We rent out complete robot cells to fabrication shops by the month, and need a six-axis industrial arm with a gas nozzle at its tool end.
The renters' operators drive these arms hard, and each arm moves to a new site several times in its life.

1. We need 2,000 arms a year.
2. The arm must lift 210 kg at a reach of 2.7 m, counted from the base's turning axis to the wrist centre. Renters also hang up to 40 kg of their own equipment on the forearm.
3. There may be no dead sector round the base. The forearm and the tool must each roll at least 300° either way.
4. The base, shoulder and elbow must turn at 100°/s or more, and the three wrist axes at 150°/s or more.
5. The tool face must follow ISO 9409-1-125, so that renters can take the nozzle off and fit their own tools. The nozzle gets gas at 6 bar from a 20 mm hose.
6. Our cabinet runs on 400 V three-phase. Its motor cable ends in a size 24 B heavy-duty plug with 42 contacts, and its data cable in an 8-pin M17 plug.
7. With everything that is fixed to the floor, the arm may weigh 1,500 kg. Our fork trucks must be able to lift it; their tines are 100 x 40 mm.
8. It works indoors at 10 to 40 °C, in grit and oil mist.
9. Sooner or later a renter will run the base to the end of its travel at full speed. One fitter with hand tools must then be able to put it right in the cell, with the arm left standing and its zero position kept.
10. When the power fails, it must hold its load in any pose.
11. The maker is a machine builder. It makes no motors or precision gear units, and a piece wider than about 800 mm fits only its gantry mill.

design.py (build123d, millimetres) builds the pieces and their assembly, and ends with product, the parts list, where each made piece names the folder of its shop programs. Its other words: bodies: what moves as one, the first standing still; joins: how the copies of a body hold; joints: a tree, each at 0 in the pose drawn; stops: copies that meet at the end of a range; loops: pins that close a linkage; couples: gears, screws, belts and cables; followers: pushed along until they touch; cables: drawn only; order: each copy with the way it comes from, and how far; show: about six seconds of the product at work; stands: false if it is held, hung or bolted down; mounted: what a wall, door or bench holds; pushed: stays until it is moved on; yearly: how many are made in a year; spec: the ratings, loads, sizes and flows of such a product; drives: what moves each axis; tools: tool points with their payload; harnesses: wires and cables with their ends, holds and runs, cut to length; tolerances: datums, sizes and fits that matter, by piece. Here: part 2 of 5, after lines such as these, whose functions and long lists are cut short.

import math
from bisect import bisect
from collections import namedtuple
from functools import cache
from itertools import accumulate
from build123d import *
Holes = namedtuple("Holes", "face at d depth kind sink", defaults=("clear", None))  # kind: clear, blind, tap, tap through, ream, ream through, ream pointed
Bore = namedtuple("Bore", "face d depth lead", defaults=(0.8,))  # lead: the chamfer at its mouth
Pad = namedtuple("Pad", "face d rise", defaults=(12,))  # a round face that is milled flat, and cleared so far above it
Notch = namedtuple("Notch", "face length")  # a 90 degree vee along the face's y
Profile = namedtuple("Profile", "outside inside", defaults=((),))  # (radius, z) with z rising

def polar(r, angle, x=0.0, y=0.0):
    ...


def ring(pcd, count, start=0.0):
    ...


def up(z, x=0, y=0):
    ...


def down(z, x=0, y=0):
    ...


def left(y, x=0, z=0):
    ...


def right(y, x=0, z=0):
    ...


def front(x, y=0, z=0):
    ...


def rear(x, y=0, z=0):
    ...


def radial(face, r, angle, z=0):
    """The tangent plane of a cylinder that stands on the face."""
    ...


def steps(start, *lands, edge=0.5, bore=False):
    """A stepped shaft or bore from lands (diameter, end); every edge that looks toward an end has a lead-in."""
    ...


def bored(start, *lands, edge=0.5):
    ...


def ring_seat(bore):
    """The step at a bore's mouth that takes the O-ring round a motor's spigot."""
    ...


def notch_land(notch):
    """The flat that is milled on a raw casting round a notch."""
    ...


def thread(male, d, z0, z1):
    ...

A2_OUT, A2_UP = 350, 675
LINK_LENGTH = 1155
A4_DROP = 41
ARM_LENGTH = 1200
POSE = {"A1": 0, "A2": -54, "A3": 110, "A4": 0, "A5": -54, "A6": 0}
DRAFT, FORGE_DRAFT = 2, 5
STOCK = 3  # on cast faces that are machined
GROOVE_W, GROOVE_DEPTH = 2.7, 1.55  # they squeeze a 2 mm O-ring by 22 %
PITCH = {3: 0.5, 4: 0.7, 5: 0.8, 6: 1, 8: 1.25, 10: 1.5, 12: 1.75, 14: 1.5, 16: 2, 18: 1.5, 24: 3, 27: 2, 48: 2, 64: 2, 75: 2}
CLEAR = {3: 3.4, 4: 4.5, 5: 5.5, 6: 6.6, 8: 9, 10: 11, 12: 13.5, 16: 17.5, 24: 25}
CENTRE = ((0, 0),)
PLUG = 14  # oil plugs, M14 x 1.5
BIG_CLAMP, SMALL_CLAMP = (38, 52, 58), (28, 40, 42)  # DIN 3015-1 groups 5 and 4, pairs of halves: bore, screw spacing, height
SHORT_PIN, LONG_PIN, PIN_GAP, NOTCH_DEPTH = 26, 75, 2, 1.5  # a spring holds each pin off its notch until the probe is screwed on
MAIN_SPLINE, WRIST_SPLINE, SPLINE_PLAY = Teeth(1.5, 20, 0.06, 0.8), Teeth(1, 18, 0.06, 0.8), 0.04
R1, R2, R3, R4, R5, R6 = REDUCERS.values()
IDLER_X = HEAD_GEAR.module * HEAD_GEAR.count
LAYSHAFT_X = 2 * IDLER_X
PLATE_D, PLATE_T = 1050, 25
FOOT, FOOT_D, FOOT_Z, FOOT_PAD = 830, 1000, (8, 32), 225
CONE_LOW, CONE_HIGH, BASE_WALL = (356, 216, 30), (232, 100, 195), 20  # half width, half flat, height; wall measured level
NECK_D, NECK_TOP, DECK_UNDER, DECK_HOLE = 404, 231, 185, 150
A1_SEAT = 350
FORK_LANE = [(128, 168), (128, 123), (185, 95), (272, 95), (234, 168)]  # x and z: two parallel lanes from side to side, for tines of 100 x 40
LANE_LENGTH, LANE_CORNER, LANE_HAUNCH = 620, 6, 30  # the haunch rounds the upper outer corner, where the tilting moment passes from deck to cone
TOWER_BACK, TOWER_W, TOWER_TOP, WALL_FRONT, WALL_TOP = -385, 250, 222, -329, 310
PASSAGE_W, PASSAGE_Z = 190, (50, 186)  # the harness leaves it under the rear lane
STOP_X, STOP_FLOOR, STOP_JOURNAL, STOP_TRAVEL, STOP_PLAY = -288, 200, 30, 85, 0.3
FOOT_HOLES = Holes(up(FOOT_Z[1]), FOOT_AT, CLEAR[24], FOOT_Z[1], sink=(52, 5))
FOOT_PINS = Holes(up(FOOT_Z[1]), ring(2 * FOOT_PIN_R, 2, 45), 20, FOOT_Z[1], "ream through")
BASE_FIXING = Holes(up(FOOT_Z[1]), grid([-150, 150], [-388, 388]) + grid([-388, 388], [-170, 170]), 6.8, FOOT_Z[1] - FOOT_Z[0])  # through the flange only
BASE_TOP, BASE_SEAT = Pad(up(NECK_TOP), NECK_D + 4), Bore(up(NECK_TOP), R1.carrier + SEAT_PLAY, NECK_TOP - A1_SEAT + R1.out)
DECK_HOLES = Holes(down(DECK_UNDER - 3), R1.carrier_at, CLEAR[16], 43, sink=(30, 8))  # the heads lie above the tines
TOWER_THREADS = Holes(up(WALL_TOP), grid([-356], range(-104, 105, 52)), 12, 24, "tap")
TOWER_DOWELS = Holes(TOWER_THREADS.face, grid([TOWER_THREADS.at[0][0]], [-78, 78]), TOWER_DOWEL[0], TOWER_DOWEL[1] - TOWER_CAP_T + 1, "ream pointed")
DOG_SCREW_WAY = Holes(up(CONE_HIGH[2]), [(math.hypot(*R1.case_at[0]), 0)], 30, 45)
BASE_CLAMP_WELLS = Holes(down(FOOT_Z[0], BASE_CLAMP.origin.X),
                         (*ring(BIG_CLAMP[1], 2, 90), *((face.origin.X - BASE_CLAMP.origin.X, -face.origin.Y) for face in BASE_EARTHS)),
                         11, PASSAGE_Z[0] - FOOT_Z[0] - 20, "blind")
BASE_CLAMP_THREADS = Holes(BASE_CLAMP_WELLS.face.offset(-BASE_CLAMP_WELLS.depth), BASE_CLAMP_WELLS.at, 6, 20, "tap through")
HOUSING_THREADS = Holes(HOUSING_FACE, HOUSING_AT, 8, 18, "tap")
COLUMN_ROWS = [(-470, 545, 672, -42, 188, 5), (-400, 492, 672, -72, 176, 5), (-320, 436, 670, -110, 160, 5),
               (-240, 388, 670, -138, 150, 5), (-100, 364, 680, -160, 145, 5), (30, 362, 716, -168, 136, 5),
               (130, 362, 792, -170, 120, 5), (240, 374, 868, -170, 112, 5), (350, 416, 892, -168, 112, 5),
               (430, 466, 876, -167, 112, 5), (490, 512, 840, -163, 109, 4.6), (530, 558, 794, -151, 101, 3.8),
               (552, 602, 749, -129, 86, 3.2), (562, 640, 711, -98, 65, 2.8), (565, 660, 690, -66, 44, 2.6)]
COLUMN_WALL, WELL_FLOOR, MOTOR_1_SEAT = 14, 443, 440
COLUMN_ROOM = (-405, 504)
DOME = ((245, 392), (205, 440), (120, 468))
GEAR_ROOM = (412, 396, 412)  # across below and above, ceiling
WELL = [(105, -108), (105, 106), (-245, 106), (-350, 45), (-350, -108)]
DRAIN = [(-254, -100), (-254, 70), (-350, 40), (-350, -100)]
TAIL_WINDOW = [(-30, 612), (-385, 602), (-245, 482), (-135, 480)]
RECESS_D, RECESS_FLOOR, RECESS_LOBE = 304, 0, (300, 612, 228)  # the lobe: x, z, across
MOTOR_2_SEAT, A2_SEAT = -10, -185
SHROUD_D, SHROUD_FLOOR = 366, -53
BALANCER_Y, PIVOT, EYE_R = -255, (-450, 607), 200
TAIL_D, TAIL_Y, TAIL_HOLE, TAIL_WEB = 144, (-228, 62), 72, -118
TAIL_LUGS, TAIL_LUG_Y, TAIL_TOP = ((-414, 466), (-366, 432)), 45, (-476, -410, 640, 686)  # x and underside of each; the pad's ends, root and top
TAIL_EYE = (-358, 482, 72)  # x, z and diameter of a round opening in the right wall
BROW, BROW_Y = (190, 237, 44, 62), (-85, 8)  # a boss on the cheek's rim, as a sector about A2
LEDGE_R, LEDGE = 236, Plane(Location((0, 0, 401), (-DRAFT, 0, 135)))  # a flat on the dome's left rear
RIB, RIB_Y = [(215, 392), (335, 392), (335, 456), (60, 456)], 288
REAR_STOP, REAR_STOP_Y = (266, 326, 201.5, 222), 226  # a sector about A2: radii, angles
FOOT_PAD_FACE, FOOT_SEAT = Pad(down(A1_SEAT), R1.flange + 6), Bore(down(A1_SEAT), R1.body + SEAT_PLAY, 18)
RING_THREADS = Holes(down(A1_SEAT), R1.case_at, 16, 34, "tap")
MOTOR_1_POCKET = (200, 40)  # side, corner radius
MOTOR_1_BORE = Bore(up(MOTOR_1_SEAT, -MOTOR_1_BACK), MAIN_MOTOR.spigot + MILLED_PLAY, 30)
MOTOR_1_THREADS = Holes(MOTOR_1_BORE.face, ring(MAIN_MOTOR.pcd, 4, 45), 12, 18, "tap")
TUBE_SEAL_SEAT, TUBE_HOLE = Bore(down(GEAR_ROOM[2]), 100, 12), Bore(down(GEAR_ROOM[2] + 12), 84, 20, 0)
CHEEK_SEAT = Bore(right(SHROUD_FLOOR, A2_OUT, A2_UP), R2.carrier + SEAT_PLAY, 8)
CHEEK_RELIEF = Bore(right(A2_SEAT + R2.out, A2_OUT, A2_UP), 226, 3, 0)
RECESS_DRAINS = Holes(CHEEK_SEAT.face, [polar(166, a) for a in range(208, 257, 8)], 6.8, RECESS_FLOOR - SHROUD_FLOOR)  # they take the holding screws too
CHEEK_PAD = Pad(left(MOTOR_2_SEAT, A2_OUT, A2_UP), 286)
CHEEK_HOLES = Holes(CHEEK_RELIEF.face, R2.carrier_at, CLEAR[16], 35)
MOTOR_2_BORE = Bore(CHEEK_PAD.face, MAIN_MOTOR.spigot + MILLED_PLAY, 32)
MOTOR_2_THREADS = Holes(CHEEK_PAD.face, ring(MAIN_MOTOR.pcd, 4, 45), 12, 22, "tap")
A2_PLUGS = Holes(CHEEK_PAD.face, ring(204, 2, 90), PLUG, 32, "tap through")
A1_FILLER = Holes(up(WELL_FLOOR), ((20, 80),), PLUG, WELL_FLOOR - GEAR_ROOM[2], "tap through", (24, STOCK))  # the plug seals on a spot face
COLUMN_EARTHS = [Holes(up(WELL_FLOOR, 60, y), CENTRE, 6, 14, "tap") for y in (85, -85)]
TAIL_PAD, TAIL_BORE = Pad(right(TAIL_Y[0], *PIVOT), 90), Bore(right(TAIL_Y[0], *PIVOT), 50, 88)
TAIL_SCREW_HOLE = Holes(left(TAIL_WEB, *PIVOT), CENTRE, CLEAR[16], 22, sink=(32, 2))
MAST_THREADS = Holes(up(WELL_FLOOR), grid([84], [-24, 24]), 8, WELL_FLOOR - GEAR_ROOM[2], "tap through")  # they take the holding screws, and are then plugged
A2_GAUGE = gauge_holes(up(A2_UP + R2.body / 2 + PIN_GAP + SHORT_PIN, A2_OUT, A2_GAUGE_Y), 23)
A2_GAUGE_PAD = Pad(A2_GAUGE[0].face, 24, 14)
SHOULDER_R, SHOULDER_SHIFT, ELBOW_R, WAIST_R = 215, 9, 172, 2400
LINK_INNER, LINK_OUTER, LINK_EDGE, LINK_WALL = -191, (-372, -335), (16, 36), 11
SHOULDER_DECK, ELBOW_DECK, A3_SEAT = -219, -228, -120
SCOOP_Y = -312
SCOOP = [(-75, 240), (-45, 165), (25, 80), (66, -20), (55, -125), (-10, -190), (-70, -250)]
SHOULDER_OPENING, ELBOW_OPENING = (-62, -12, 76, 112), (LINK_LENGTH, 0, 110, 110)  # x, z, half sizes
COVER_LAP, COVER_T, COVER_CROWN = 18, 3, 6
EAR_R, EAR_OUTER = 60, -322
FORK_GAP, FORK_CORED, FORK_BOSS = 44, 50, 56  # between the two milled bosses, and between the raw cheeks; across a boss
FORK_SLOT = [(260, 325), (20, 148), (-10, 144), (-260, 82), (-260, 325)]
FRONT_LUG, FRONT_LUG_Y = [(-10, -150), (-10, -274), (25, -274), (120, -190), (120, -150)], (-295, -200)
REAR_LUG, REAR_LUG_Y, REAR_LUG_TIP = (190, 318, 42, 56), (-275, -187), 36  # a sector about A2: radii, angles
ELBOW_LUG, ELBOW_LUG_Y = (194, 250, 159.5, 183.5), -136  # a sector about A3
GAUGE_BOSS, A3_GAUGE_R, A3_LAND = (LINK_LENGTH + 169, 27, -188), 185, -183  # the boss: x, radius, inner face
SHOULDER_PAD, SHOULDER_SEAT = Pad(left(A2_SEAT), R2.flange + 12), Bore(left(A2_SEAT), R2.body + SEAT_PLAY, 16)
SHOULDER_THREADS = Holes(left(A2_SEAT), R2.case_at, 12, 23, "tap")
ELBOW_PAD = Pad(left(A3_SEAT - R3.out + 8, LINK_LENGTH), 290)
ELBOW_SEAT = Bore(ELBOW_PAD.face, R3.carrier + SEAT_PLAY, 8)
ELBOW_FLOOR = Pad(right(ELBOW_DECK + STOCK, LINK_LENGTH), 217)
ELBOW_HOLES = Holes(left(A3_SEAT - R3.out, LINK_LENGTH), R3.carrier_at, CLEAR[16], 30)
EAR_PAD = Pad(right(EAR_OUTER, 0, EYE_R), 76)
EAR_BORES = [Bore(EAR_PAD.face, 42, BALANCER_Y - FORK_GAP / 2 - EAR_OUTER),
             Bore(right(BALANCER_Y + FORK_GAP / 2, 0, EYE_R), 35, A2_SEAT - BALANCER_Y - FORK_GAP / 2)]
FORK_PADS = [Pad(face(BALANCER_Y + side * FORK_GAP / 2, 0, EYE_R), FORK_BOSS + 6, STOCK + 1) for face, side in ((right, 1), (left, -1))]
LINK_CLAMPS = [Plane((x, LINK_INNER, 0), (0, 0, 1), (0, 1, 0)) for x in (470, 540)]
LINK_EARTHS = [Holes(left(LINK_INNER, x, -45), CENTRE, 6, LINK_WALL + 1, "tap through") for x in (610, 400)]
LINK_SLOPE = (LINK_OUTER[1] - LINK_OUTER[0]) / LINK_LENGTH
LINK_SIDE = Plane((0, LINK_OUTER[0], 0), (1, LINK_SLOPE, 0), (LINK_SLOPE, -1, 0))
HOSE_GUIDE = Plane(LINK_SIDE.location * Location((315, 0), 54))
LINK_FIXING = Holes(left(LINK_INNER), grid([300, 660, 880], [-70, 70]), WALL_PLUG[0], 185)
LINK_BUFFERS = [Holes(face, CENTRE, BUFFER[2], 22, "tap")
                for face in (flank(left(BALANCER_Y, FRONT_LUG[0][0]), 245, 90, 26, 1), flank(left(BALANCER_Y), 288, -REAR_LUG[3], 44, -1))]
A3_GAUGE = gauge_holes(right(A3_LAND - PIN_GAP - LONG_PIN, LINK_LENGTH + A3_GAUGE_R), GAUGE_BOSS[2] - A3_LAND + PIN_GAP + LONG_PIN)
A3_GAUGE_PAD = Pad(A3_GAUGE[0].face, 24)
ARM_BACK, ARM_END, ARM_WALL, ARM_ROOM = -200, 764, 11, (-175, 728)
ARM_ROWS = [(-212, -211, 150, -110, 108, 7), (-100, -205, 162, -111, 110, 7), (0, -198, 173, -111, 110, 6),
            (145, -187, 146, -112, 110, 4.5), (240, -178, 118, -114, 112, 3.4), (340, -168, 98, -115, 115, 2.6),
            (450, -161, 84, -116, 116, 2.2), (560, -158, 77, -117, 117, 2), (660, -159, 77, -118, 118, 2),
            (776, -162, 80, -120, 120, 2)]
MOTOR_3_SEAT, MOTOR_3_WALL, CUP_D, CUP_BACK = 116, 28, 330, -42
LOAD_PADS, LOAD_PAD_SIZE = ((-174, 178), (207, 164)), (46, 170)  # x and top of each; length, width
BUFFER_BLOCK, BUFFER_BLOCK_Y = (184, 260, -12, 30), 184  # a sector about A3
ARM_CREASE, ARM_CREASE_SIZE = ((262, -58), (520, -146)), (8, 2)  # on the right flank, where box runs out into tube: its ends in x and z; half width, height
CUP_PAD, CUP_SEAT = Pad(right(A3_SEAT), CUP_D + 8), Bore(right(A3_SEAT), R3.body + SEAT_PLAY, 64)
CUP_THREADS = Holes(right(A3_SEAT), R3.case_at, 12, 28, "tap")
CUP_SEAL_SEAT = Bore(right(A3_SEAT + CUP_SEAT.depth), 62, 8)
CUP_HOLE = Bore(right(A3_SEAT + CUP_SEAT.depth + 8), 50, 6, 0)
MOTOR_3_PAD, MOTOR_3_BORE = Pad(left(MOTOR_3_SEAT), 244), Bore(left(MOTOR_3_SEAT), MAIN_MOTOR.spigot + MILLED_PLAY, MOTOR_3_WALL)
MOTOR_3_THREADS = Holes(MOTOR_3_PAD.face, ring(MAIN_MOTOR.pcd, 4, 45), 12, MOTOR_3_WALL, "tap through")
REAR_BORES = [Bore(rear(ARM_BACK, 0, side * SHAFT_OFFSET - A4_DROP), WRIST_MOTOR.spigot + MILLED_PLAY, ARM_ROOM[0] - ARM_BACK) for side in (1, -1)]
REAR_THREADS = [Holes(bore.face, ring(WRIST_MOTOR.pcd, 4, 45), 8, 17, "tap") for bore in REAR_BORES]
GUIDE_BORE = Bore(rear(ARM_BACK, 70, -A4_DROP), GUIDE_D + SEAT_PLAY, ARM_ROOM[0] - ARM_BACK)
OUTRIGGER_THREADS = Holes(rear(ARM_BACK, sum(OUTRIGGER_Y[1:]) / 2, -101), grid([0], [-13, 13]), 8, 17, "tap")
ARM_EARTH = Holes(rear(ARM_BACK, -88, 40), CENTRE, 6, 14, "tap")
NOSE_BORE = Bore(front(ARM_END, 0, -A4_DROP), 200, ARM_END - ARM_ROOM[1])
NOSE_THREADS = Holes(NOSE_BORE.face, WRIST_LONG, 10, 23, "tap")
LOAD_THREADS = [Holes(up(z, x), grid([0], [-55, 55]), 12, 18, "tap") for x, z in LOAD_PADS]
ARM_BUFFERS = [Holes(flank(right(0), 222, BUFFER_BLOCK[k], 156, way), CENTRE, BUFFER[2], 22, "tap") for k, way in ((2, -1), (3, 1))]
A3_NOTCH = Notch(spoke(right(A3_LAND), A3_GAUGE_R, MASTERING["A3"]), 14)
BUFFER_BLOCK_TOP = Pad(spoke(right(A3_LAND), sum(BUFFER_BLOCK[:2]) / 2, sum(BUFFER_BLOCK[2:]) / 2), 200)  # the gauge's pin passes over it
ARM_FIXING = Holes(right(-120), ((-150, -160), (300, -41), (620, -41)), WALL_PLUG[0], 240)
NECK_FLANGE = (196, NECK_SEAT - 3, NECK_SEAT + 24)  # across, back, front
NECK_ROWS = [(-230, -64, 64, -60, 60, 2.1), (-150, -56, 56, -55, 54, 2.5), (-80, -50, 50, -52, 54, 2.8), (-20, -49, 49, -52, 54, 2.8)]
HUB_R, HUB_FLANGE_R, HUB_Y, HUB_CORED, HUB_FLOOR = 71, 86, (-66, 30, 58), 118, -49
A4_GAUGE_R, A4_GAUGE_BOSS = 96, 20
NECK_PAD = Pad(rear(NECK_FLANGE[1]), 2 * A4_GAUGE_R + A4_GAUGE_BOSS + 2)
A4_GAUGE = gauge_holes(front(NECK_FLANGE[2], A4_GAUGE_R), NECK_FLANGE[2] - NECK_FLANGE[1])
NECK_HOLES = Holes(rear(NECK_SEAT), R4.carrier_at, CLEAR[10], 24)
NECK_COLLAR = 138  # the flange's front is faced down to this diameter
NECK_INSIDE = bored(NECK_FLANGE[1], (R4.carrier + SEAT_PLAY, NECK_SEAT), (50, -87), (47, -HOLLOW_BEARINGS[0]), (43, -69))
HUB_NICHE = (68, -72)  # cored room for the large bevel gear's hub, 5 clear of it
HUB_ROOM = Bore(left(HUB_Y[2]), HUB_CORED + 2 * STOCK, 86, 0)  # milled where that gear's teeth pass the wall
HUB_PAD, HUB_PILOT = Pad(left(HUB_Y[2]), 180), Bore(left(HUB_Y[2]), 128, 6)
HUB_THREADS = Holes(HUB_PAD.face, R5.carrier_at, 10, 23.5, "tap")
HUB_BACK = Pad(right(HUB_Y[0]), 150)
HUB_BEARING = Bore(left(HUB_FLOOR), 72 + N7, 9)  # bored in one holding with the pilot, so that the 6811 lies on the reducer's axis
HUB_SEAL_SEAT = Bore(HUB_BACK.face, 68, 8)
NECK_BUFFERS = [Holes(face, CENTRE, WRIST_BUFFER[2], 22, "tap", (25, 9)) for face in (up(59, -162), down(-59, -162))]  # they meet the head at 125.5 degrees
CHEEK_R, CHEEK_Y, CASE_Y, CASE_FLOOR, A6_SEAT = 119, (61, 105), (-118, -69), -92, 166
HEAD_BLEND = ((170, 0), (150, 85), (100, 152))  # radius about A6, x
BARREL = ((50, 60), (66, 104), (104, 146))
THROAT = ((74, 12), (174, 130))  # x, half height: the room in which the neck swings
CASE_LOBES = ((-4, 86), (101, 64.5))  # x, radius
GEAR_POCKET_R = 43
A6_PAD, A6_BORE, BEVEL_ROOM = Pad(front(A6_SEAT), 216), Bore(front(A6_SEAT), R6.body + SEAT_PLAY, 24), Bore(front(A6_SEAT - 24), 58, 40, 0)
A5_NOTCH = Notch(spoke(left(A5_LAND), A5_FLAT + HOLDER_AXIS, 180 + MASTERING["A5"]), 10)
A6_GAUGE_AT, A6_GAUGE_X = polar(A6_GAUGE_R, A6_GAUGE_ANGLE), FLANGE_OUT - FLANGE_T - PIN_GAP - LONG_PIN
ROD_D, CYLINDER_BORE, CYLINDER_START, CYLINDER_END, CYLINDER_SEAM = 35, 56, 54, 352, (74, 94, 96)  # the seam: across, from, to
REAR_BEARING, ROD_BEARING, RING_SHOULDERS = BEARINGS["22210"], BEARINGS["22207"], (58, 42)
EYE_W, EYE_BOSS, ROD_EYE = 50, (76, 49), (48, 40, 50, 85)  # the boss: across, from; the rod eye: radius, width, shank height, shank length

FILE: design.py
EYE_INSIDE = bored(-EYE_W / 2, (90, -17.15), (93.5, -14), (90, 14), (82, 16), (62, EYE_W / 2), edge=0.8)[:-2] + ((31, EYE_W / 2),)
ROD_EYE_INSIDE = ((22, -ROD_EYE[1] / 2),) + bored(-ROD_EYE[1] / 2, (44, -15.5), (65, -14), (72, 14), (75, 16.65), (72, ROD_EYE[1] / 2))[2:]
EYE_SPIGOT = Profile(steps(EYE_BOSS[1], (EYE_BOSS[0], CYLINDER_START), (61, 58), (64, 68.8), edge=0) + ((30.8, 70),),
                     bored(EYE_BOSS[1], (0, 60), (46, 70)))
ROD_EYE_THREAD = Holes(rear(-ROD_EYE[3]), CENTRE, 27, 36, "tap")
ROD_EYE_PADS = [Pad(down(-ROD_EYE[1] / 2, -22), 150), Pad(up(ROD_EYE[1] / 2, -22), 150), Pad(ROD_EYE_THREAD.face, 70)]
# Each O-ring that holds the oil's pressure leans on a PTFE back-up ring, which lies in its groove on the side away from the oil
BACKUP_T, SCARF_W, SCARF_ANGLE = 1.4, 0.1, 30
BACKED_GROOVE_W = GROOVE_W + BACKUP_T
CYLINDER_RING, GLAND_RING = (67.8, 71, 345.4), (58.8, 62, 365)  # the groove's floor, the manifold's bore round it, from
CYLINDER = Profile(steps(CYLINDER_START, (75, CYLINDER_SEAM[1]), CYLINDER_SEAM[::2], (75, 342), (70.95, CYLINDER_RING[2]),
                         (CYLINDER_RING[0], CYLINDER_RING[2] + BACKED_GROOVE_W), (70.95, CYLINDER_END), edge=1.2),
                   ((33, CYLINDER_START), (32, 55), (32, 71), (32.5, 71), (32.5, 75), (CYLINDER_BORE / 2 + 1, 75), (CYLINDER_BORE / 2, 78),
                    (CYLINDER_BORE / 2, CYLINDER_END - 0.5), (CYLINDER_BORE / 2 + 0.5, CYLINDER_END)))
BREATHER_HOLE = Holes(radial(up(73), 37.5, 270), CENTRE, 8, 10, "tap through")
MANIFOLD_X, MANIFOLD_D, MANIFOLD_BAR, OIL_WAY, LOCK_NUT_W = (311, 372), 98, (276, 56), 356, 13
MANIFOLD_INSIDE = bored(MANIFOLD_X[0], (75, 338), (76, 342), (CYLINDER_RING[1], CYLINDER_END), (GLAND_RING[1], MANIFOLD_X[1]), edge=1)
ACCUMULATOR_OFFSET, ACCUMULATOR_D, ACCUMULATOR_LENGTH = 106, 132, 166
ACCUMULATOR_PORTS = Holes(down(MANIFOLD_X[0]), ring(2 * ACCUMULATOR_OFFSET, 2, 90), 18, 16, "tap")
ACCUMULATOR_WAYS = Holes(ACCUMULATOR_PORTS.face, ACCUMULATOR_PORTS.at, 10, OIL_WAY - MANIFOLD_X[0], "blind")
END_PORTS = [Holes(radial(up(OIL_WAY), MANIFOLD_BAR[0] / 2, a), CENTRE, 18, 19, "tap", (28, 3)) for a in (90, 270)]
END_WAYS = [Holes(port.face, CENTRE, 12, 109, "blind") for port in END_PORTS]
SIDE_PORTS = [Holes(face, CENTRE, PLUG, 15, "tap", (26, 3))
              for face in (front(MANIFOLD_BAR[1] / 2, 80, OIL_WAY), rear(-MANIFOLD_BAR[1] / 2, -80, OIL_WAY))]
SIDE_WAYS = [Holes(port.face, CENTRE, 6, 26, "blind") for port in SIDE_PORTS]
GLAND_THREADS = Holes(up(MANIFOLD_X[1]), ring(81, 6), 8, 15, "tap")
GLAND = Profile(steps(362, (61.95, GLAND_RING[2]), (GLAND_RING[0], GLAND_RING[2] + BACKED_GROOVE_W), (61.95, MANIFOLD_X[1]),
                      (MANIFOLD_D, 384), (60, 408), edge=1),
                bored(362, (ROD_D + 0.12, 386), (ROD_D + 10, 394), (ROD_D + 0.12, 401), (ROD_D + 8, 405), (ROD_D + 0.12, 408)))
GLAND_HOLES = Holes(up(384), GLAND_THREADS.at, CLEAR[8], 12)
# With the cylinder at its shortest (A2 = -95) the piston's rear land is 4 inside the honed bore, and the seal's heel 15.
# Forward, the link arm's lug lies on the column's rib, its buffer crushed, with the seal still in the bore and the piston 5 from the gland.
PISTON_BACK, PISTON_LENGTH, PISTON_GROOVE, PISTON_SHOULDER = -537, 40, 27, 31  # the first from the rod eye
PISTON_LAND, GUIDE_RING = CYLINDER_BORE - 0.2, (CYLINDER_BORE - 3, 18, 23.6)  # only the guide ring bears on the bore; its groove: across, from, to
PISTON_SEAL = (CYLINDER_BORE - 10, CYLINDER_BORE, 7)
PISTON_RING = PISTON_SHOULDER + 3  # an O-ring on the plain rod keeps the oil out of the thread
PISTON = Profile(steps(0, (44, 16), (PISTON_LAND, GUIDE_RING[1]), GUIDE_RING[::2], (PISTON_LAND, PISTON_GROOVE),
                       (PISTON_SEAL[0], PISTON_GROOVE + 8), (PISTON_LAND, PISTON_LENGTH)),
                 bored(0, (27, PISTON_SHOULDER), (ROD_D + 0.05, PISTON_RING), (ROD_D + 2 * GROOVE_DEPTH, PISTON_RING + BACKED_GROOVE_W),
                       (ROD_D + 0.05, PISTON_LENGTH), edge=0))
PISTON_SPANNER_HOLES = Holes(down(0), ring(36, 2), 4, 5, "blind")
PISTON_ROD = Profile(steps(PISTON_BACK, (27, PISTON_BACK + 27), (24, PISTON_BACK + PISTON_SHOULDER), (ROD_D, -ROD_EYE[3]), (24, -81), (27, -54), edge=1.2))
# The M27 and M64 threads are tightened on their shoulders with high-strength threadlocker; the lock nut holds the manifold upright.
EYE_THREADS = [thread(True, 64, 70, 58)]
CYLINDER_THREADS = [thread(False, 64, CYLINDER_START, 71), thread(True, 75, 342, 294)]
MANIFOLD_THREADS, PISTON_THREADS = [thread(False, 75, MANIFOLD_X[0], 338)], [thread(False, 27, PISTON_SHOULDER, 0)]
ROD_THREADS = [thread(True, 27, PISTON_BACK, PISTON_BACK + 27), thread(True, 27, -54, -81)]
REAR_SPACER, ROD_SPACER = TAIL_Y[0] - BALANCER_Y - REAR_BEARING[2] / 2, 7  # the rear pin's screw clamps its bearing; the rod's bearing floats
REAR_PIN = Profile(steps(1 - TAIL_BORE.depth, (49.98, REAR_SPACER + REAR_BEARING[2]), (RING_SHOULDERS[0], 54), (68, 61), edge=1),
                   bored(1 - TAIL_BORE.depth, (0, 59.5), (50, 61)))
REAR_PIN_THREAD = Holes(down(1 - TAIL_BORE.depth), CENTRE, 16, 30, "tap")
ROD_PIN = Profile(steps(-133, (34.98, EAR_OUTER - BALANCER_Y + ROD_BEARING[2] / 2), (RING_SHOULDERS[1] - 0.03, 0), (70, 8), edge=1.5))
ROD_PIN_HOLES = Holes(up(8), ring(56, 3, 90), CLEAR[6], 8)
EAR_THREADS = Holes(EAR_PAD.face, ROD_PIN_HOLES.at, 6, 14, "tap")

# ---------------------------------------------------------------- where the links stand
BASE = Location((0, 0, PLATE_T), (0, 0, 180))
LINK = BASE * Location((A2_OUT, 0, A2_UP), (0, POSE["A2"], 0))
ARM = LINK * Location((LINK_LENGTH, 0, 0), (0, POSE["A3"], 0))
WRIST = ARM * Pos(ARM_LENGTH, 0, -A4_DROP)
HEAD = WRIST * Rot(0, POSE["A5"], 0)
EYE_AT = polar(EYE_R, 90 - POSE["A2"], A2_OUT - PIVOT[0], A2_UP - PIVOT[1])
BALANCER = BASE * Location((PIVOT[0], BALANCER_Y, PIVOT[1]), (0, -math.degrees(math.atan2(EYE_AT[1], EYE_AT[0])), 0))
ROD = BALANCER * Pos(math.hypot(*EYE_AT), 0, 0)


# ================================================================ features
CUT = Mode.SUBTRACT


def outline(points, radius=0, face=Plane.XY):
    """A polygon with rounded corners."""
    turn = sum(a[0] * b[1] - a[1] * b[0] for a, b in zip(points, [*points[1:], points[0]]))
    with BuildSketch(face) as sketch:
        Polygon(*(points if turn > 0 else points[::-1]), align=None)
        if radius:
            fillet(sketch.vertices(), radius)
    return sketch.sketch


def disc(d, at=(0, 0)):
    with BuildSketch() as sketch:
        with Locations(at):
            Circle(d / 2)
    return sketch.sketch


def oblong(u0, u1, v0, v1, radius=0):
    return outline([(u0, v0), (u1, v0), (u1, v1), (u0, v1)], radius)


def sector(r0, r1, a0, a1, radius=6):
    return outline([polar(r0, a0), polar(r1, a0), polar(r1, a1), polar(r0, a1)], radius)


def waisted(x0, r0, x1, r1, waist):
    """Two circles on the x axis, joined by hollow arcs of radius waist."""
    span = x1 - x0
    x = (span ** 2 + (waist + r0) ** 2 - (waist + r1) ** 2) / (2 * span)
    y = math.sqrt((waist + r0) ** 2 - x ** 2)
    a = (x0 + x * r0 / (waist + r0), y * r0 / (waist + r0))
    b = (x1 + (x - span) * r1 / (waist + r1), y * r1 / (waist + r1))
    with BuildSketch() as sketch:
        with BuildLine():
            ThreePointArc(a, (x0 - r0, 0), (a[0], -a[1]))
            RadiusArc((a[0], -a[1]), (b[0], -b[1]), waist)
            ThreePointArc((b[0], -b[1]), (x1 + r1, 0), b)
            RadiusArc(b, a, waist)
        make_face()
    return sketch.sketch


def prism(sketch, face, height, taper=0, mode=Mode.ADD):
    """Extrudes a flat sketch from a face."""
    extrude(face * sketch, abs(height), dir=face.z_dir * math.copysign(1, height), taper=taper, mode=mode)


def lug(sketch, face, height, edge=5):
    """A cast boss that stands on a face, with draft and a rounded rim."""
    with BuildPart() as boss:
        extrude(sketch, height, taper=DRAFT)
        if edge:
            fillet(boss.edges().group_by(Axis.Z)[-1], edge)
    return face * boss.part


def across(sketch, parting, y0, y1, edge=5):
    """A cast boss, outlined in x and z, that reaches from the parting to both sides."""
    with BuildPart() as boss:
        extrude(sketch, parting - y0, taper=DRAFT)
        extrude(sketch, parting - y1, taper=DRAFT)
        rims = boss.edges().group_by(Axis.Z)
        fillet(rims[0] + rims[-1], edge)
    return right(parting) * boss.part


def spun(points):
    with BuildPart() as solid:
        revolve(outline(list(points), face=Plane.XZ), Axis.Z)
    return solid.part


def turn(profile):
    """Revolves a turned piece about z."""
    inside = profile.inside or ((0, profile.outside[0][1]), (0, profile.outside[-1][1]))
    revolve(outline([*profile.outside, *inside[::-1]], face=Plane.XZ), Axis.Z)


def bore_out(points, face=Plane.XY):
    add(face * spun([(0, points[0][1]), *points, (0, points[-1][1])]), mode=CUT)


def rod(d, z0, z1, face=Plane.XY, bore=0, mode=Mode.ADD):
    add(face * spun([(bore / 2, z0), (d / 2, z0), (d / 2, z1), (bore / 2, z1)]), mode=mode)


def before_reamer(d):
    return round(d - (0.2 if d <= 13 else 0.5), 1)


def cutter(feature):
    """The room that one machined feature takes, about z, with its face at z = 0."""
    if isinstance(feature, Notch):
        point, half = spun([(0, -NOTCH_DEPTH), (NOTCH_DEPTH + 0.5, 0.5), (0, 0.5)]), feature.length / 2
        with BuildPart() as vee:
            extrude(outline([(0, -NOTCH_DEPTH), (NOTCH_DEPTH + 0.5, 0.5), (-NOTCH_DEPTH - 0.5, 0.5)], face=Plane.XZ), half, both=True)
            add([Pos(0, y) * point for y in (-half, half)])
        return vee.part
    r = feature.d / 2
    if isinstance(feature, Pad):
        return spun([(0, 0), (r, 0), (r, feature.rise), (0, feature.rise)])
    floor = [(r, -feature.depth), (0, -feature.depth)]
    if isinstance(feature, Bore):
        return spun([(0, 0.2), *([(r + feature.lead + 0.2, 0.2), (r, -feature.lead)] if feature.lead else [(r, 0.2)]), *floor])
    if feature.kind == "tap":
        core, end = r - PITCH[feature.d] / 2, -feature.depth - 2 * PITCH[feature.d]
        floor = [(r, -feature.depth), (core, -feature.depth), (core, end), (0, end)]
    if feature.kind == "ream pointed":  # a 118 degree drill goes before the reamer
        core = before_reamer(feature.d) / 2
        floor = [(r, -feature.depth), (core, -feature.depth), (0, -feature.depth - 0.6 * core)]
    mouth = [(feature.sink[0] / 2, 0.5), (feature.sink[0] / 2, -feature.sink[1]), (r, -feature.sink[1])] if feature.sink else [(r, 0.5)]
    return spun([(0, 0.5), *mouth, *floor])


def machine(*features):
    """Cuts pads, bores, notches and hole patterns."""
    tools = [(feature, cutter(feature)) for feature in features]
    add([feature.face.location * Pos(*at) * tool for feature, tool in tools for at in getattr(feature, "at", CENTRE)], mode=CUT)


def gable(face, size, along=0):
    """Trims a cast face that is machined later: stock at its rim, rising with the draft to a ridge on the parting."""
    ridge = STOCK + size / 2 * math.tan(math.radians(1.2))
    roof = outline([(-size / 2, STOCK), (0, ridge), (size / 2, STOCK), (size / 2, 40), (-size / 2, 40)], face=Plane.YZ)
    extrude(face.location * Rot(0, 0, along) * roof, 300, both=True, mode=CUT)


# ---------------------------------------------------------------- sculpted bodies
def section(x, a0, a1, b0, b1, power):
    """The outline at x: a0 to a1 on the parting, b0 to b1 across it; power 2 is an ellipse, 6 nearly square."""
    middle, half, edges = (a0 + a1) / 2, (a1 - a0) / 2, []
    turns = [k * math.pi / 400 for k in range(401)]
    rise = [abs(math.sin(t)) ** (2 / power) if 0 < k < 400 else 0 for k, t in enumerate(turns)]
    for high in (b1, b0):
        lean = min(math.tan(math.radians(1.5)) * abs(high), 0.6 * half) * min(1, power - 1.99)
        fine = [Vector(x, middle + (half - lean * r) * math.copysign(abs(math.cos(t)) ** (2 / power), math.cos(t)), high * r) for t, r in zip(turns, rise)]
        run = [0, *accumulate((b - a).length for a, b in zip(fine, fine[1:]))]
        spots = [(bisect(run, s := run[-1] * k / 12) - 1, s) for k in range(1, 12)]
        points = [fine[0], *(fine[i] + (fine[i + 1] - fine[i]) * ((s - run[i]) / (run[i + 1] - run[i])) for i, s in spots), fine[-1]]
        ways = [Vector(0, -lean, way * high).normalized() * (run[-1] / 12) for way in (1, -1)]
        edges.append(Edge.make_spline(points, ways, parameters=list(range(13)), scale=False))
    return Wire(edges)


def even(rows, count):
    """Rows at even steps, on curves that pass through the given ones and never overshoot them."""
    gaps = [math.hypot(b[0] - a[0], max(abs(v - u) for u, v in zip(a[1:5], b[1:5]))) for a, b in zip(rows, rows[1:])]
    rates = [[(v - u) / h for u, v in zip(a, b)] for a, b, h in zip(rows, rows[1:], gaps)]
    slopes = [rates[0], *([2 * p * q / (p + q) if p * q > 0 else 0 for p, q in zip(a, b)] for a, b in zip(rates, rates[1:])), rates[-1]]
    for i in range(count):
        s, k = i * sum(gaps) / (count - 1), 0
        while k < len(gaps) - 1 and s > gaps[k]:
            s, k = s - gaps[k], k + 1
        t, h = s / gaps[k], gaps[k]
        yield [(1 + 2 * t) * (1 - t) ** 2 * a + t * (1 - t) ** 2 * h * p + t * t * (3 - 2 * t) * b + t * t * (t - 1) * h * q
               for a, b, p, q in zip(rows[k], rows[k + 1], slopes[k], slopes[k + 1])]


def body(rows, parting, wall=0, count=20):
    """A smooth solid along x through the rows; with a wall, the room inside it."""
    near = [(rows[max(k - 1, 0)], rows[min(k + 1, len(rows) - 1)]) for k in range(len(rows))]
    rows = [(r[0], *(r[i] + wall * math.hypot(1, (b[i] - a[i]) / (b[0] - a[0])) * (1 if i % 2 else -1) for i in range(1, 5)), r[5])
            for r, (a, b) in zip(rows, near)]
    return Solid.make_loft([parting * section(*row) for row in even(rows, count)])


# ---------------------------------------------------------------- teeth and keyways
def tooth_flank(teeth, play=0.0, count=None):
    """(radius, half angle) from the root to the tip of a 20 degree involute tooth; with play, of the room that takes it."""
    count = count or teeth.count
    pitch = teeth.module * count / 2
    base, root, tip = pitch * math.cos(math.radians(20)), pitch - 1.25 * teeth.module + 3 * play, pitch + teeth.tip * teeth.module + 3 * play

    def half(r):
        angles = math.radians(20), math.acos(min(1, base / r))
        thick = (math.pi * teeth.module / 2 - teeth.backlash + play) / (2 * pitch)
        return math.degrees(thick + math.tan(angles[0]) - angles[0] - math.tan(angles[1]) + angles[1])

    start = max(base, root)
    return [(r, half(r)) for r in ([root] if root < base else []) + [start, (3 * start + 2 * tip) / 5, tip]]


def toothed(teeth, play=0.0):
    """The outline of a gear or spline, with a tooth on +x."""
    side, step = tooth_flank(teeth, play), 360 / teeth.count
    edges = []
    for k in range(teeth.count):
        rising, falling = ([polar(r, k * step + way * a) for r, a in side] for way in (-1, 1))
        for points in (rising, falling):
            edges += [Edge.make_three_point_arc(*points[-3:])] + ([Edge.make_line(*points[:2])] if len(points) > 3 else [])
        edges.append(Edge.make_three_point_arc(rising[-1], polar(side[-1][0], k * step), falling[-1]))
        edges.append(Edge.make_three_point_arc(falling[0], polar(side[0][0], (k + 0.5) * step), polar(side[0][0], (k + 1) * step - side[0][1])))
    return Face(Wire(edges))


def hob(teeth, z0, z1):
    """Cuts the gaps between the teeth."""
    gaps = Face(Wire.make_circle(teeth.module * (teeth.count / 2 + 2)), [toothed(teeth._replace(tip=teeth.tip + 0.1)).outer_wire()])
    prism(gaps, up(z0), z1 - z0, mode=CUT)


def broach_spline(teeth, z0, z1):
    prism(toothed(teeth, SPLINE_PLAY), up(z0), z1 - z0, mode=CUT)


def shaft_keyway(key, d, z):
    with BuildSketch(front(d / 2 - key.shaft, 0, z)) as slot:
        RectangleRounded(key.w, key.length + 2 * key.corner, key.corner)
    extrude(slot.sketch, d, mode=CUT)


def hub_keyway(key, d, z0, z1):
    prism(oblong(0, d / 2 + key.hub, -key.w / 2, key.w / 2), up(z0), z1 - z0, mode=CUT)


def gear_blank(teeth, bore, width):
    return Profile(steps(0, (teeth.module * (teeth.count + 2), width)), bored(0, (bore, width)))


def folded(points, t):
    """The section of a strip that is bent, at an inside radius of one thickness, along these points of its middle."""
    with BuildSketch() as sketch:
        with BuildLine():
            path = FilletPolyline(*points, radius=1.5 * t)
        trace(path, t)
    return sketch.sketch


# ================================================================ castings: the skin, what the cores take out, then the machining
def octagon(half, flat, z, radius):
    corners = [(half, flat), (flat, half), (-flat, half), (-half, flat)]
    return outline(corners + [(-x, -y) for x, y in corners], radius, up(z))


@cache
def base_skin():
    with BuildPart() as skin:
        with BuildSketch() as foot:
            Circle(FOOT_D / 2)
            Rectangle(FOOT, FOOT, mode=Mode.INTERSECT)
            fillet(foot.vertices(), 40)
        with BuildSketch() as pads:
            add(foot.sketch)
            Rectangle(FOOT_D, 2 * FOOT_PAD, mode=CUT)
            Rectangle(2 * FOOT_PAD, FOOT_D, mode=CUT)
        add(lug(foot.sketch, up(FOOT_Z[0]), FOOT_Z[1] - FOOT_Z[0], 3))
        prism(pads.sketch, down(FOOT_Z[0]), FOOT_Z[0] + STOCK, DRAFT)
        with BuildPart() as cone:
            loft([octagon(*CONE_LOW, 60), octagon(*CONE_HIGH, 60)])
            fillet(cone.edges().group_by(Axis.Z)[-1], 30)
        add(lug(disc(NECK_D), up(DECK_UNDER), NECK_TOP + STOCK - DECK_UNDER, 0))
        prism(disc(R1.carrier - 2 * STOCK), up(NECK_TOP + STOCK), -BASE_SEAT.depth, DRAFT, CUT)
        add(lug(oblong(TOWER_BACK - 20, -170, -TOWER_W / 2 - 6, TOWER_W / 2 + 6, 14), up(FOOT_Z[1] - 2), TOWER_TOP - FOOT_Z[1] + 2, 4))
        add(lug(oblong(TOWER_BACK + 1, WALL_FRONT, 3 - TOWER_W / 2, TOWER_W / 2 - 3, 12), up(TOWER_TOP - 4), WALL_TOP + STOCK - TOWER_TOP + 4, 0))
    return skin.part


def fork_lane(side):
    corners = [(side * x, z) for x, z in FORK_LANE]
    with BuildSketch() as lane:
        add(outline(corners))
        for corner in corners:
            fillet(lane.vertices().sort_by_distance(corner)[0], LANE_HAUNCH if corner == corners[-1] else LANE_CORNER)
    return lane.sketch


@cache
def base_core():
    """The hollow under the deck, with the two fork lanes and the cable passage."""
    (low, low_flat, z0), (high, high_flat, z1), ceiling = CONE_LOW, CONE_HIGH, DECK_HOLES.face.origin.Z
    share = (ceiling - z0) / (z1 - z0)
    with BuildPart() as core:
        loft([*(octagon(low - BASE_WALL + grow, low_flat - 8, z, 45) for grow, z in ((-2, -30), (1, FOOT_Z[0]), (0, z0))),
              octagon(low + (high - low) * share - BASE_WALL, low_flat + (high_flat - low_flat) * share - 8, ceiling, 45)], ruled=True)
        rod(DECK_HOLE, ceiling - 1, NECK_TOP + 30)
        for side in (1, -1):
            prism(fork_lane(side), right(LANE_LENGTH / 2), LANE_LENGTH)
        prism(oblong(-PASSAGE_W / 2, PASSAGE_W / 2, *PASSAGE_Z, 20), front(TOWER_BACK), 160)
        prism(oblong(-TOWER_W / 2 - 10, TOWER_W / 2 + 10, FOOT_Z[1], TOWER_TOP + 6), front(TOWER_BACK), -24)  # it forms the housing's seat, without draft
    return core.part


def stop_slot():
    """The trailing stop's way, in the base and in the tower cap"""
    with BuildSketch() as slot:
        with Locations((STOP_X, 0)):
            SlotOverall(2 * STOP_TRAVEL + STOP_JOURNAL, STOP_JOURNAL + 2 * STOP_PLAY, rotation=90)
    return slot.sketch


def make_base_frame():
    with BuildPart() as base:
        add(base_skin())
        add(base_core(), mode=CUT)
        split(bisect_by=Plane.XY)
        machine(BASE_TOP, BASE_SEAT, DECK_HOLES, DOG_SCREW_WAY, FOOT_HOLES, FOOT_PINS, BASE_FIXING)
        prism(stop_slot(), up(STOP_FLOOR), TOWER_TOP - STOP_FLOOR, mode=CUT)
        machine(Pad(up(WALL_TOP, WALL_FRONT), TOWER_W + 50), TOWER_THREADS, TOWER_DOWELS, HOUSING_THREADS, BASE_CLAMP_WELLS, BASE_CLAMP_THREADS)
    return base.part


def motor_recess(grow=0):
    """The egg-shaped recess in which motor 2 sits; grown, the cup round it."""
    x, z, d = RECESS_LOBE
    turned = Rot(0, 0, math.degrees(math.atan2(A2_UP - z, x - A2_OUT)))
    egg = waisted(0, RECESS_D / 2 + grow, math.hypot(x - A2_OUT, z - A2_UP), d / 2 + grow, 3000)
    with BuildPart() as recess:
        prism(turned * egg, left(RECESS_FLOOR - grow, A2_OUT, A2_UP), 220, -DRAFT)
    return recess.part


@cache
def column_skin():
    with BuildPart() as skin:
        with BuildSketch(Plane.XZ):
            with BuildLine():
                Polyline(DOME[2], (0, DOME[2][1]), (0, A1_SEAT - STOCK), (DOME[0][0], A1_SEAT - STOCK), DOME[0])
                ThreePointArc(*DOME)
            make_face()
        revolve(axis=Axis.Z)
        prism(oblong(LEDGE_R, LEDGE_R + 20, -80, 80), LEDGE, 30, mode=CUT)
        add(body(COLUMN_ROWS, right(0), count=30))
        add(across(disc(TAIL_D + 8, PIVOT), 0, TAIL_Y[0] + 16, TAIL_Y[1], 12))
        add(lug(disc(TAIL_PAD.d - 6), TAIL_PAD.face.offset(-16), 16 + STOCK, 0))
        add([across(oblong(x - 16, x + 16, z, z + 70, 15), 0, -TAIL_LUG_Y, TAIL_LUG_Y) for x, z in TAIL_LUGS])
        add(across(oblong(*TAIL_TOP, 8), 0, -TAIL_LUG_Y, TAIL_LUG_Y))
        add(lug(outline(RIB, 17), right(0), RIB_Y, 6))  # the link arm's front buffer meets its end
        add(lug(sector(*REAR_STOP, 14), right(0, A2_OUT, A2_UP), REAR_STOP_Y))
        add(across(Pos(A2_OUT, A2_UP) * sector(*BROW, 10), 0, *BROW_Y))
        add(motor_recess(), mode=CUT)
        prism(disc(SHROUD_D), CHEEK_SEAT.face, 80, -DRAFT, CUT)
        prism(disc(CHEEK_RELIEF.d), CHEEK_RELIEF.face.offset(-CHEEK_RELIEF.depth), 12, -DRAFT, CUT)
        prism(disc(MOTOR_2_BORE.d - 10), right(RECESS_FLOOR, A2_OUT, A2_UP), 50, -DRAFT, CUT)
        prism(disc(TAIL_BORE.d - 2 * STOCK), TAIL_PAD.face.offset(STOCK), -TAIL_BORE.depth, DRAFT, CUT)
    return skin.part

@cache
def column_cores():
    """The hollow with its openings, and the gear room in the foot."""
    with BuildPart() as room:
        add(body(COLUMN_ROWS[:-3], right(0), COLUMN_WALL))
        prism(oblong(*COLUMN_ROOM, -250, 250), up(GEAR_ROOM[2]), 500, mode=Mode.INTERSECT)
        prism(oblong(-620, 222, -222, 222, 220), up(WELL_FLOOR), -40, mode=CUT)
        add(motor_recess(COLUMN_WALL - 2), mode=CUT)
        rod(SHROUD_D + 2 * COLUMN_WALL + 30, 8, 140, right(0, A2_OUT, A2_UP), mode=CUT)
        prism(outline(WELL, 42), up(WELL_FLOOR), 390)
        prism(outline(DRAIN, 25), up(WELL_FLOOR + 60), -140)
        prism(outline(TAIL_WINDOW, 14), right(60), -130)
        rod(TAIL_EYE[2], TAIL_LUG_Y + 3, 180, right(0, *TAIL_EYE[:2]))
        prism(oblong(40, 125, A2_UP - 50, A2_UP + 50, 25), front(140), 90)  # way for motor 2's cables
        rod(TAIL_HOLE, 0, 225, TAIL_SCREW_HOLE.face)
        rod(34, 20, 70, front(PIVOT[0], -60, PIVOT[1]))  # it ties the rear pin's core to the main one
    with BuildPart() as gears:
        low, high, ceiling = GEAR_ROOM
        add(spun([(0, A1_SEAT - 50), (low / 2, A1_SEAT - 50), (low / 2, A1_SEAT + 20), (high / 2, ceiling), (38, ceiling), (38, WELL_FLOOR + 1), (0, WELL_FLOOR + 1)]))
    return room.part, gears.part


def make_column():
    side, corner = MOTOR_1_POCKET
    with BuildPart() as column:
        add(column_skin())
        for core in column_cores():
            add(core, mode=CUT)
        prism(oblong(-side / 2, side / 2, -side / 2, side / 2, corner), MOTOR_1_BORE.face, 10, mode=CUT)
        machine(FOOT_PAD_FACE, FOOT_SEAT, RING_THREADS, TUBE_SEAL_SEAT, TUBE_HOLE, MOTOR_1_BORE, MOTOR_1_THREADS, MAST_THREADS, A1_FILLER, *COLUMN_EARTHS)
        machine(CHEEK_SEAT, RECESS_DRAINS, CHEEK_PAD, CHEEK_HOLES, MOTOR_2_BORE, MOTOR_2_THREADS, A2_PLUGS, A2_GAUGE_PAD, *A2_GAUGE)
        machine(ring_seat(MOTOR_1_BORE), ring_seat(MOTOR_2_BORE), TAIL_PAD, TAIL_BORE, TAIL_SCREW_HOLE)
    return column.part


def link_beam(wall=0):
    """The waisted beam, thinning toward the elbow and scooped below the shoulder; with a wall, the room inside it."""
    shape = waisted(SHOULDER_SHIFT, SHOULDER_R - wall, LINK_LENGTH, ELBOW_R - wall, WAIST_R + wall)
    with BuildPart() as beam:
        extrude(shape, 140, taper=DRAFT)
        split(bisect_by=Plane((0, 0, BALANCER_Y - LINK_OUTER[0] - wall), z_dir=(LINK_SLOPE, 0, 1)), keep=Keep.BOTTOM)
        fillet(beam.faces().sort_by(Axis.Z)[-1].edges(), LINK_EDGE[1] - wall)
        extrude(shape, BALANCER_Y - LINK_INNER + wall, taper=DRAFT)
        fillet(beam.edges().group_by(Axis.Z)[0], LINK_EDGE[0] - wall)
        levels = []
        for rise, spread in ((0, 0), (90, 40)):
            with BuildSketch(up(BALANCER_Y - SCOOP_Y - wall + rise, spread + wall), mode=Mode.PRIVATE) as level:
                with BuildLine():
                    Spline(*SCOOP)
                    Polyline(SCOOP[-1], (-300, SCOOP[-1][1]), (-300, SCOOP[0][1]), SCOOP[0])
                make_face()
            levels.append(level.sketch)
        loft(levels, mode=CUT)
    return right(BALANCER_Y) * beam.part


def oval(opening, grow=0):
    with BuildSketch() as sketch:
        if opening[2] == opening[3]:
            Circle(opening[2] + grow)
        else:
            SlotOverall(2 * (opening[3] + grow), 2 * (opening[2] + grow), rotation=90)
    return sketch.sketch


def cover_threads(opening):
    """The four screw holes round an opening in the link arm's outer side."""
    x, z, a, b = opening
    face = Plane((x, LINK_OUTER[1], z), LINK_SIDE.x_dir, LINK_SIDE.z_dir) if x > 0 else right(SCOOP_Y, x, z)
    a, b = a + COVER_LAP / 2, b + COVER_LAP / 2
    return Holes(face, ((a, 0), (0, b), (-a, 0), (0, -b)), 5, LINK_WALL + 1, "tap through")


def rear_lug_outline():
    with BuildSketch() as sketch:
        add(sector(*REAR_LUG, 0))
        corners = sketch.vertices().sort_by(Axis.X)
        fillet(corners[:-1], 10)
        fillet(sketch.vertices().sort_by(Axis.X)[-1], REAR_LUG_TIP)
    return sketch.sketch


@cache
def link_skin():
    with BuildPart() as skin:
        add(link_beam())
        add(across(disc(2 * EAR_R + 4, (0, EYE_R)), BALANCER_Y, EAR_OUTER - STOCK, A2_SEAT - 2, 10))
        add(across(outline(FRONT_LUG, 8), BALANCER_Y, *FRONT_LUG_Y))
        add(across(rear_lug_outline(), BALANCER_Y, *REAR_LUG_Y, 3))
        add(across(disc(2 * GAUGE_BOSS[1], (GAUGE_BOSS[0], 0)), BALANCER_Y, A3_GAUGE_PAD.face.origin.Y - STOCK, GAUGE_BOSS[2], 3))
        add(lug(disc(R2.flange + 9), left(BALANCER_Y + 20), A2_SEAT + STOCK - BALANCER_Y - 20, 0))
        prism(disc(R2.body - 2 * STOCK), SHOULDER_PAD.face.offset(STOCK), -SHOULDER_SEAT.depth - 5, DRAFT, CUT)
        add(lug(disc(ELBOW_PAD.d - 8), left(LINK_INNER, LINK_LENGTH), ELBOW_PAD.face.origin.Y + STOCK - LINK_INNER, 0))
        prism(disc(R3.carrier - 2 * STOCK), ELBOW_PAD.face.offset(STOCK), -ELBOW_SEAT.depth, DRAFT, CUT)
        relief = EAR_PAD.d / 2 + 1  # over the rod pin's head; it opens into the scoop
        prism(oblong(-3 * relief, relief, -relief, relief, relief - 1), EAR_PAD.face.offset(STOCK), 60, -DRAFT, CUT)
        r0, r1, a0, a1 = ELBOW_LUG
        add(lug(sector(r0, r1, -a1, -a0), left(LINK_INNER, LINK_LENGTH), ELBOW_LUG_Y - LINK_INNER, 3))
    return skin.part


@cache
def link_cores():
    """The hollow with its two openings, and the fork's slot."""
    with BuildPart() as room:
        add(link_beam(LINK_WALL))
        rod(2 * SHOULDER_R + 20, 0, 40, left(SHOULDER_DECK), mode=CUT)
        rod(2 * ELBOW_R, 0, 40, left(ELBOW_DECK, LINK_LENGTH), mode=CUT)
        prism(outline([(x, z - LINK_WALL - 2) for x, z in FORK_SLOT]), right(LINK_INNER), 200, mode=CUT)
        for opening in (SHOULDER_OPENING, ELBOW_OPENING):
            prism(oval(opening), right(BALANCER_Y, *opening[:2]), 130)
    with BuildPart() as slot:
        prism(outline(FORK_SLOT, 20), right(BALANCER_Y + FORK_CORED / 2), FORK_CORED)
        prism(oblong(-230, 130, 0, 290), right(LINK_INNER), 200, mode=Mode.INTERSECT)
        for pad in FORK_PADS:
            rod(FORK_BOSS, -FORK_GAP, STOCK, pad.face, mode=CUT)
    return room.part, slot.part


def clamp_threads(face, clamp, depth):
    return Holes(face, ring(clamp[1], 2), 6, depth, "tap through")


def make_link_arm():
    with BuildPart() as link:
        add(link_skin())
        for core in link_cores():
            add(core, mode=CUT)
        machine(SHOULDER_PAD, SHOULDER_SEAT, SHOULDER_THREADS, ELBOW_PAD, ELBOW_SEAT, ELBOW_FLOOR, ELBOW_HOLES)
        machine(EAR_PAD, *FORK_PADS, *EAR_BORES, EAR_THREADS, *LINK_BUFFERS, A3_GAUGE_PAD, *A3_GAUGE, *LINK_EARTHS, LINK_FIXING)
        machine(cover_threads(SHOULDER_OPENING), cover_threads(ELBOW_OPENING), *[clamp_threads(face, SMALL_CLAMP, LINK_WALL + 1) for face in (*LINK_CLAMPS, HOSE_GUIDE)])
    return link.part


def arm_crease(tube, count=8):
    """A low ridge that follows the flank, and sinks into it at both ends."""
    ((x0, z0), (x1, z1)), (half, height), sections = ARM_CREASE, ARM_CREASE_SIZE, []
    for k in range(count + 1):
        x, z = x0 + (x1 - x0) * k / count, z0 + (z1 - z0) * k / count
        low, crest, high = (tube.find_intersection_points(Axis((x, -200, z + side * half), (0, 1, 0)))[0] for side in (-1, 0, 1))
        rises = (low, -1), (crest, height if 0 < k < count else -0.5), (high, -1), (crest, -4)
        sections.append(Wire.make_polygon([spot + Vector(0, normal.Y, normal.Z) * rise for (spot, normal), rise in rises]))
    return Solid.make_loft(sections)


@cache
def arm_skin():
    length, width = LOAD_PAD_SIZE
    with BuildPart() as skin:
        add(body(ARM_ROWS, right(0)))
        add(arm_crease(skin.part))
        add(lug(disc(CUP_D + 8), right(0), STOCK - A3_SEAT, 0))
        add(lug(disc(MOTOR_3_PAD.d - 6), left(MOTOR_3_SEAT - MOTOR_3_WALL), MOTOR_3_WALL + 2 * STOCK, 0))
        add(lug(sector(*BUFFER_BLOCK, 12), right(0), BUFFER_BLOCK_Y, 3))
        for x, z in LOAD_PADS:
            add(across(oblong(x - length / 2, x + length / 2, 40, z + STOCK + 3, 9), 0, -width / 2, width / 2))
        gable(rear(ARM_BACK), 250, 90)
        gable(front(ARM_END), 250, 90)
        prism(disc(R3.body - 2 * STOCK - 5), right(A3_SEAT + CUP_SEAT.depth - STOCK), 70, -DRAFT, CUT)
    return skin.part


def arm_prints():
    with BuildPart() as prints:
        for bore in (NOSE_BORE, MOTOR_3_BORE, *REAR_BORES):
            r = bore.d / 2 - STOCK
            add(bore.face * spun([(0, -bore.depth - 1), (r, -bore.depth - 1), (r, 7), (r - 2, 42), (0, 46)]))
    return prints.part


@cache
def arm_core():
    with BuildPart() as room:
        add(body(ARM_ROWS, right(0), ARM_WALL))
        prism(oblong(*ARM_ROOM, -250, 250), right(150), 300, mode=Mode.INTERSECT)
        rod(CUP_D + 4, 0, 90, right(CUP_BACK), mode=CUT)
        rod(MOTOR_3_PAD.d - 12, 0, 40, left(MOTOR_3_SEAT - MOTOR_3_WALL), mode=CUT)
        add(arm_prints())
    return room.part


def make_arm():
    with BuildPart() as arm:
        add(arm_skin())
        add(arm_core(), mode=CUT)
        machine(Pad(rear(ARM_BACK), 520), Pad(NOSE_BORE.face, 260), *[Pad(holes.face, 190) for holes in LOAD_THREADS])
        machine(CUP_PAD, CUP_SEAT, CUP_THREADS, CUP_SEAL_SEAT, CUP_HOLE, MOTOR_3_PAD, MOTOR_3_BORE, MOTOR_3_THREADS)
        machine(*REAR_BORES, *REAR_THREADS, GUIDE_BORE, OUTRIGGER_THREADS, ARM_EARTH, NOSE_BORE, NOSE_THREADS)
        machine(*LOAD_THREADS, *ARM_BUFFERS, BUFFER_BLOCK_TOP, A3_NOTCH, ARM_FIXING)
    return arm.part


@cache
def wrist_body_skin():
    (d, back, ahead), (y0, y1, y2) = NECK_FLANGE, HUB_Y
    with BuildPart() as skin:
        add(body(NECK_ROWS, right(0)))
        with BuildPart():
            add(front(0) * spun([(0, back - 8), (d / 2, back - 8), (d / 2, back), (d / 2 - 4, ahead + 8), (0, ahead + 8)]))
            rod(A4_GAUGE_BOSS, back - 8, ahead + 8, front(0, A4_GAUGE_R))
            gable(rear(back), d)
            gable(front(ahead), d)
        with BuildPart():
            add(left(0) * spun([(0, y0 - 8), (HUB_R - 9, y0 - 8), (HUB_R - 2, y0 + 4), (HUB_R, 0), (HUB_R - 1, y1 - 10),
                                (HUB_FLANGE_R, y1), (HUB_FLANGE_R, y2 + 8), (0, y2 + 8)]))
            gable(right(y0), 2 * HUB_R)
            gable(left(y2), 2 * HUB_FLANGE_R + 2)
    return skin.part


@cache
def wrist_body_core():
    with BuildPart() as room:
        rod(HUB_CORED, HUB_FLOOR, HUB_Y[2] + 50, left(0))
        rod(HUB_NICHE[0], HUB_NICHE[1], 0, front(0))
        rod(38, NECK_FLANGE[1] - 45, 0, front(0))
        rod(60, HUB_Y[0] - 40, 0, left(0))
    return room.part


def make_wrist_body():
    with BuildPart() as wrist:
        add(wrist_body_skin())
        add(wrist_body_core(), mode=CUT)
        rod(NECK_PAD.d, 0, 8, front(NECK_FLANGE[2]), NECK_COLLAR, CUT)
        bore_out(NECK_INSIDE, front(0))
        machine(NECK_PAD, NECK_HOLES, HUB_PAD, HUB_PILOT, HUB_ROOM, HUB_THREADS, HUB_BACK, HUB_BEARING, HUB_SEAL_SEAT, *NECK_BUFFERS)
        machine(*A4_GAUGE, notch_land(A5_NOTCH), A5_NOTCH)
    return wrist.part


def case_outline(less=0):
    (x0, r0), (x1, r1) = CASE_LOBES
    return waisted(x0, r0 - less, x1, r1 - less, 200 + less)


def gear_pocket():
    with BuildSketch() as pocket:
        with Locations((IDLER_X, 0)):
            SlotCenterToCenter(LAYSHAFT_X, 2 * GEAR_POCKET_R)
    return pocket.sketch


@cache
def head_skin():
    (x0, z0), (x1, z1), slope = *THROAT, math.tan(math.radians(1.2))
    with BuildPart() as skin:
        prism(waisted(0, CHEEK_R, 130, 97, 600), left(0), CHEEK_Y[1] + 8)
        with BuildSketch():
            with BuildLine():
                blend = ThreePointArc(*[(x, r) for r, x in HEAD_BLEND])
                Polyline(blend @ 1, (HEAD_BLEND[2][1], 0), (-150, 0), (-150, HEAD_BLEND[0][0]), blend @ 0)
            make_face()
        revolve(axis=Axis.X, mode=Mode.INTERSECT)
        add(front(0) * spun([(0, BARREL[0][1]), *BARREL, (BARREL[2][0], A6_SEAT + 8), (0, A6_SEAT + 8)]))
        prism(case_outline(), right(0), 8 - CASE_Y[0])
        gable(left(CHEEK_Y[1]), 244)
        gable(right(CASE_Y[0]), 176)
        gable(front(A6_SEAT), 212)
        loft([up(z) * oblong(-150, x, CASE_Y[1] - slope * abs(z), CHEEK_Y[0] + slope * abs(z))
              for x, z in ((x1, -z1), (x0 + 0.4, -z0), (x0, 0), (x0 + 0.4, z0), (x1, z1))], ruled=True, mode=CUT)
        add(lug(oblong(-1, 32, -12, 12, 3), up(A6_GAUGE_AT[1] - 36, A6_GAUGE_X, A6_GAUGE_AT[0]), 46, 2))
    return skin.part


@cache
def head_cores():
    """The reducer's seat with room for the wrist body's flange, and the A6 seat."""
    r, y = R5.body / 2 - STOCK, HUB_Y[1]
    with BuildPart() as cheek:
        add(left(0) * spun([(0, y - 13), (HUB_R + 1, y - 13), (HUB_FLANGE_R + 3, y - 3), (HUB_FLANGE_R + 3, CHEEK_Y[0] - 2),
                            (r, CHEEK_Y[0] - 2), (r, CHEEK_Y[1] + 50), (0, CHEEK_Y[1] + 50)]))
    with BuildPart() as nose:
        rod(R6.body - 2 * STOCK, STOCK - A6_BORE.depth, 50, A6_BORE.face)
    return cheek.part, nose.part
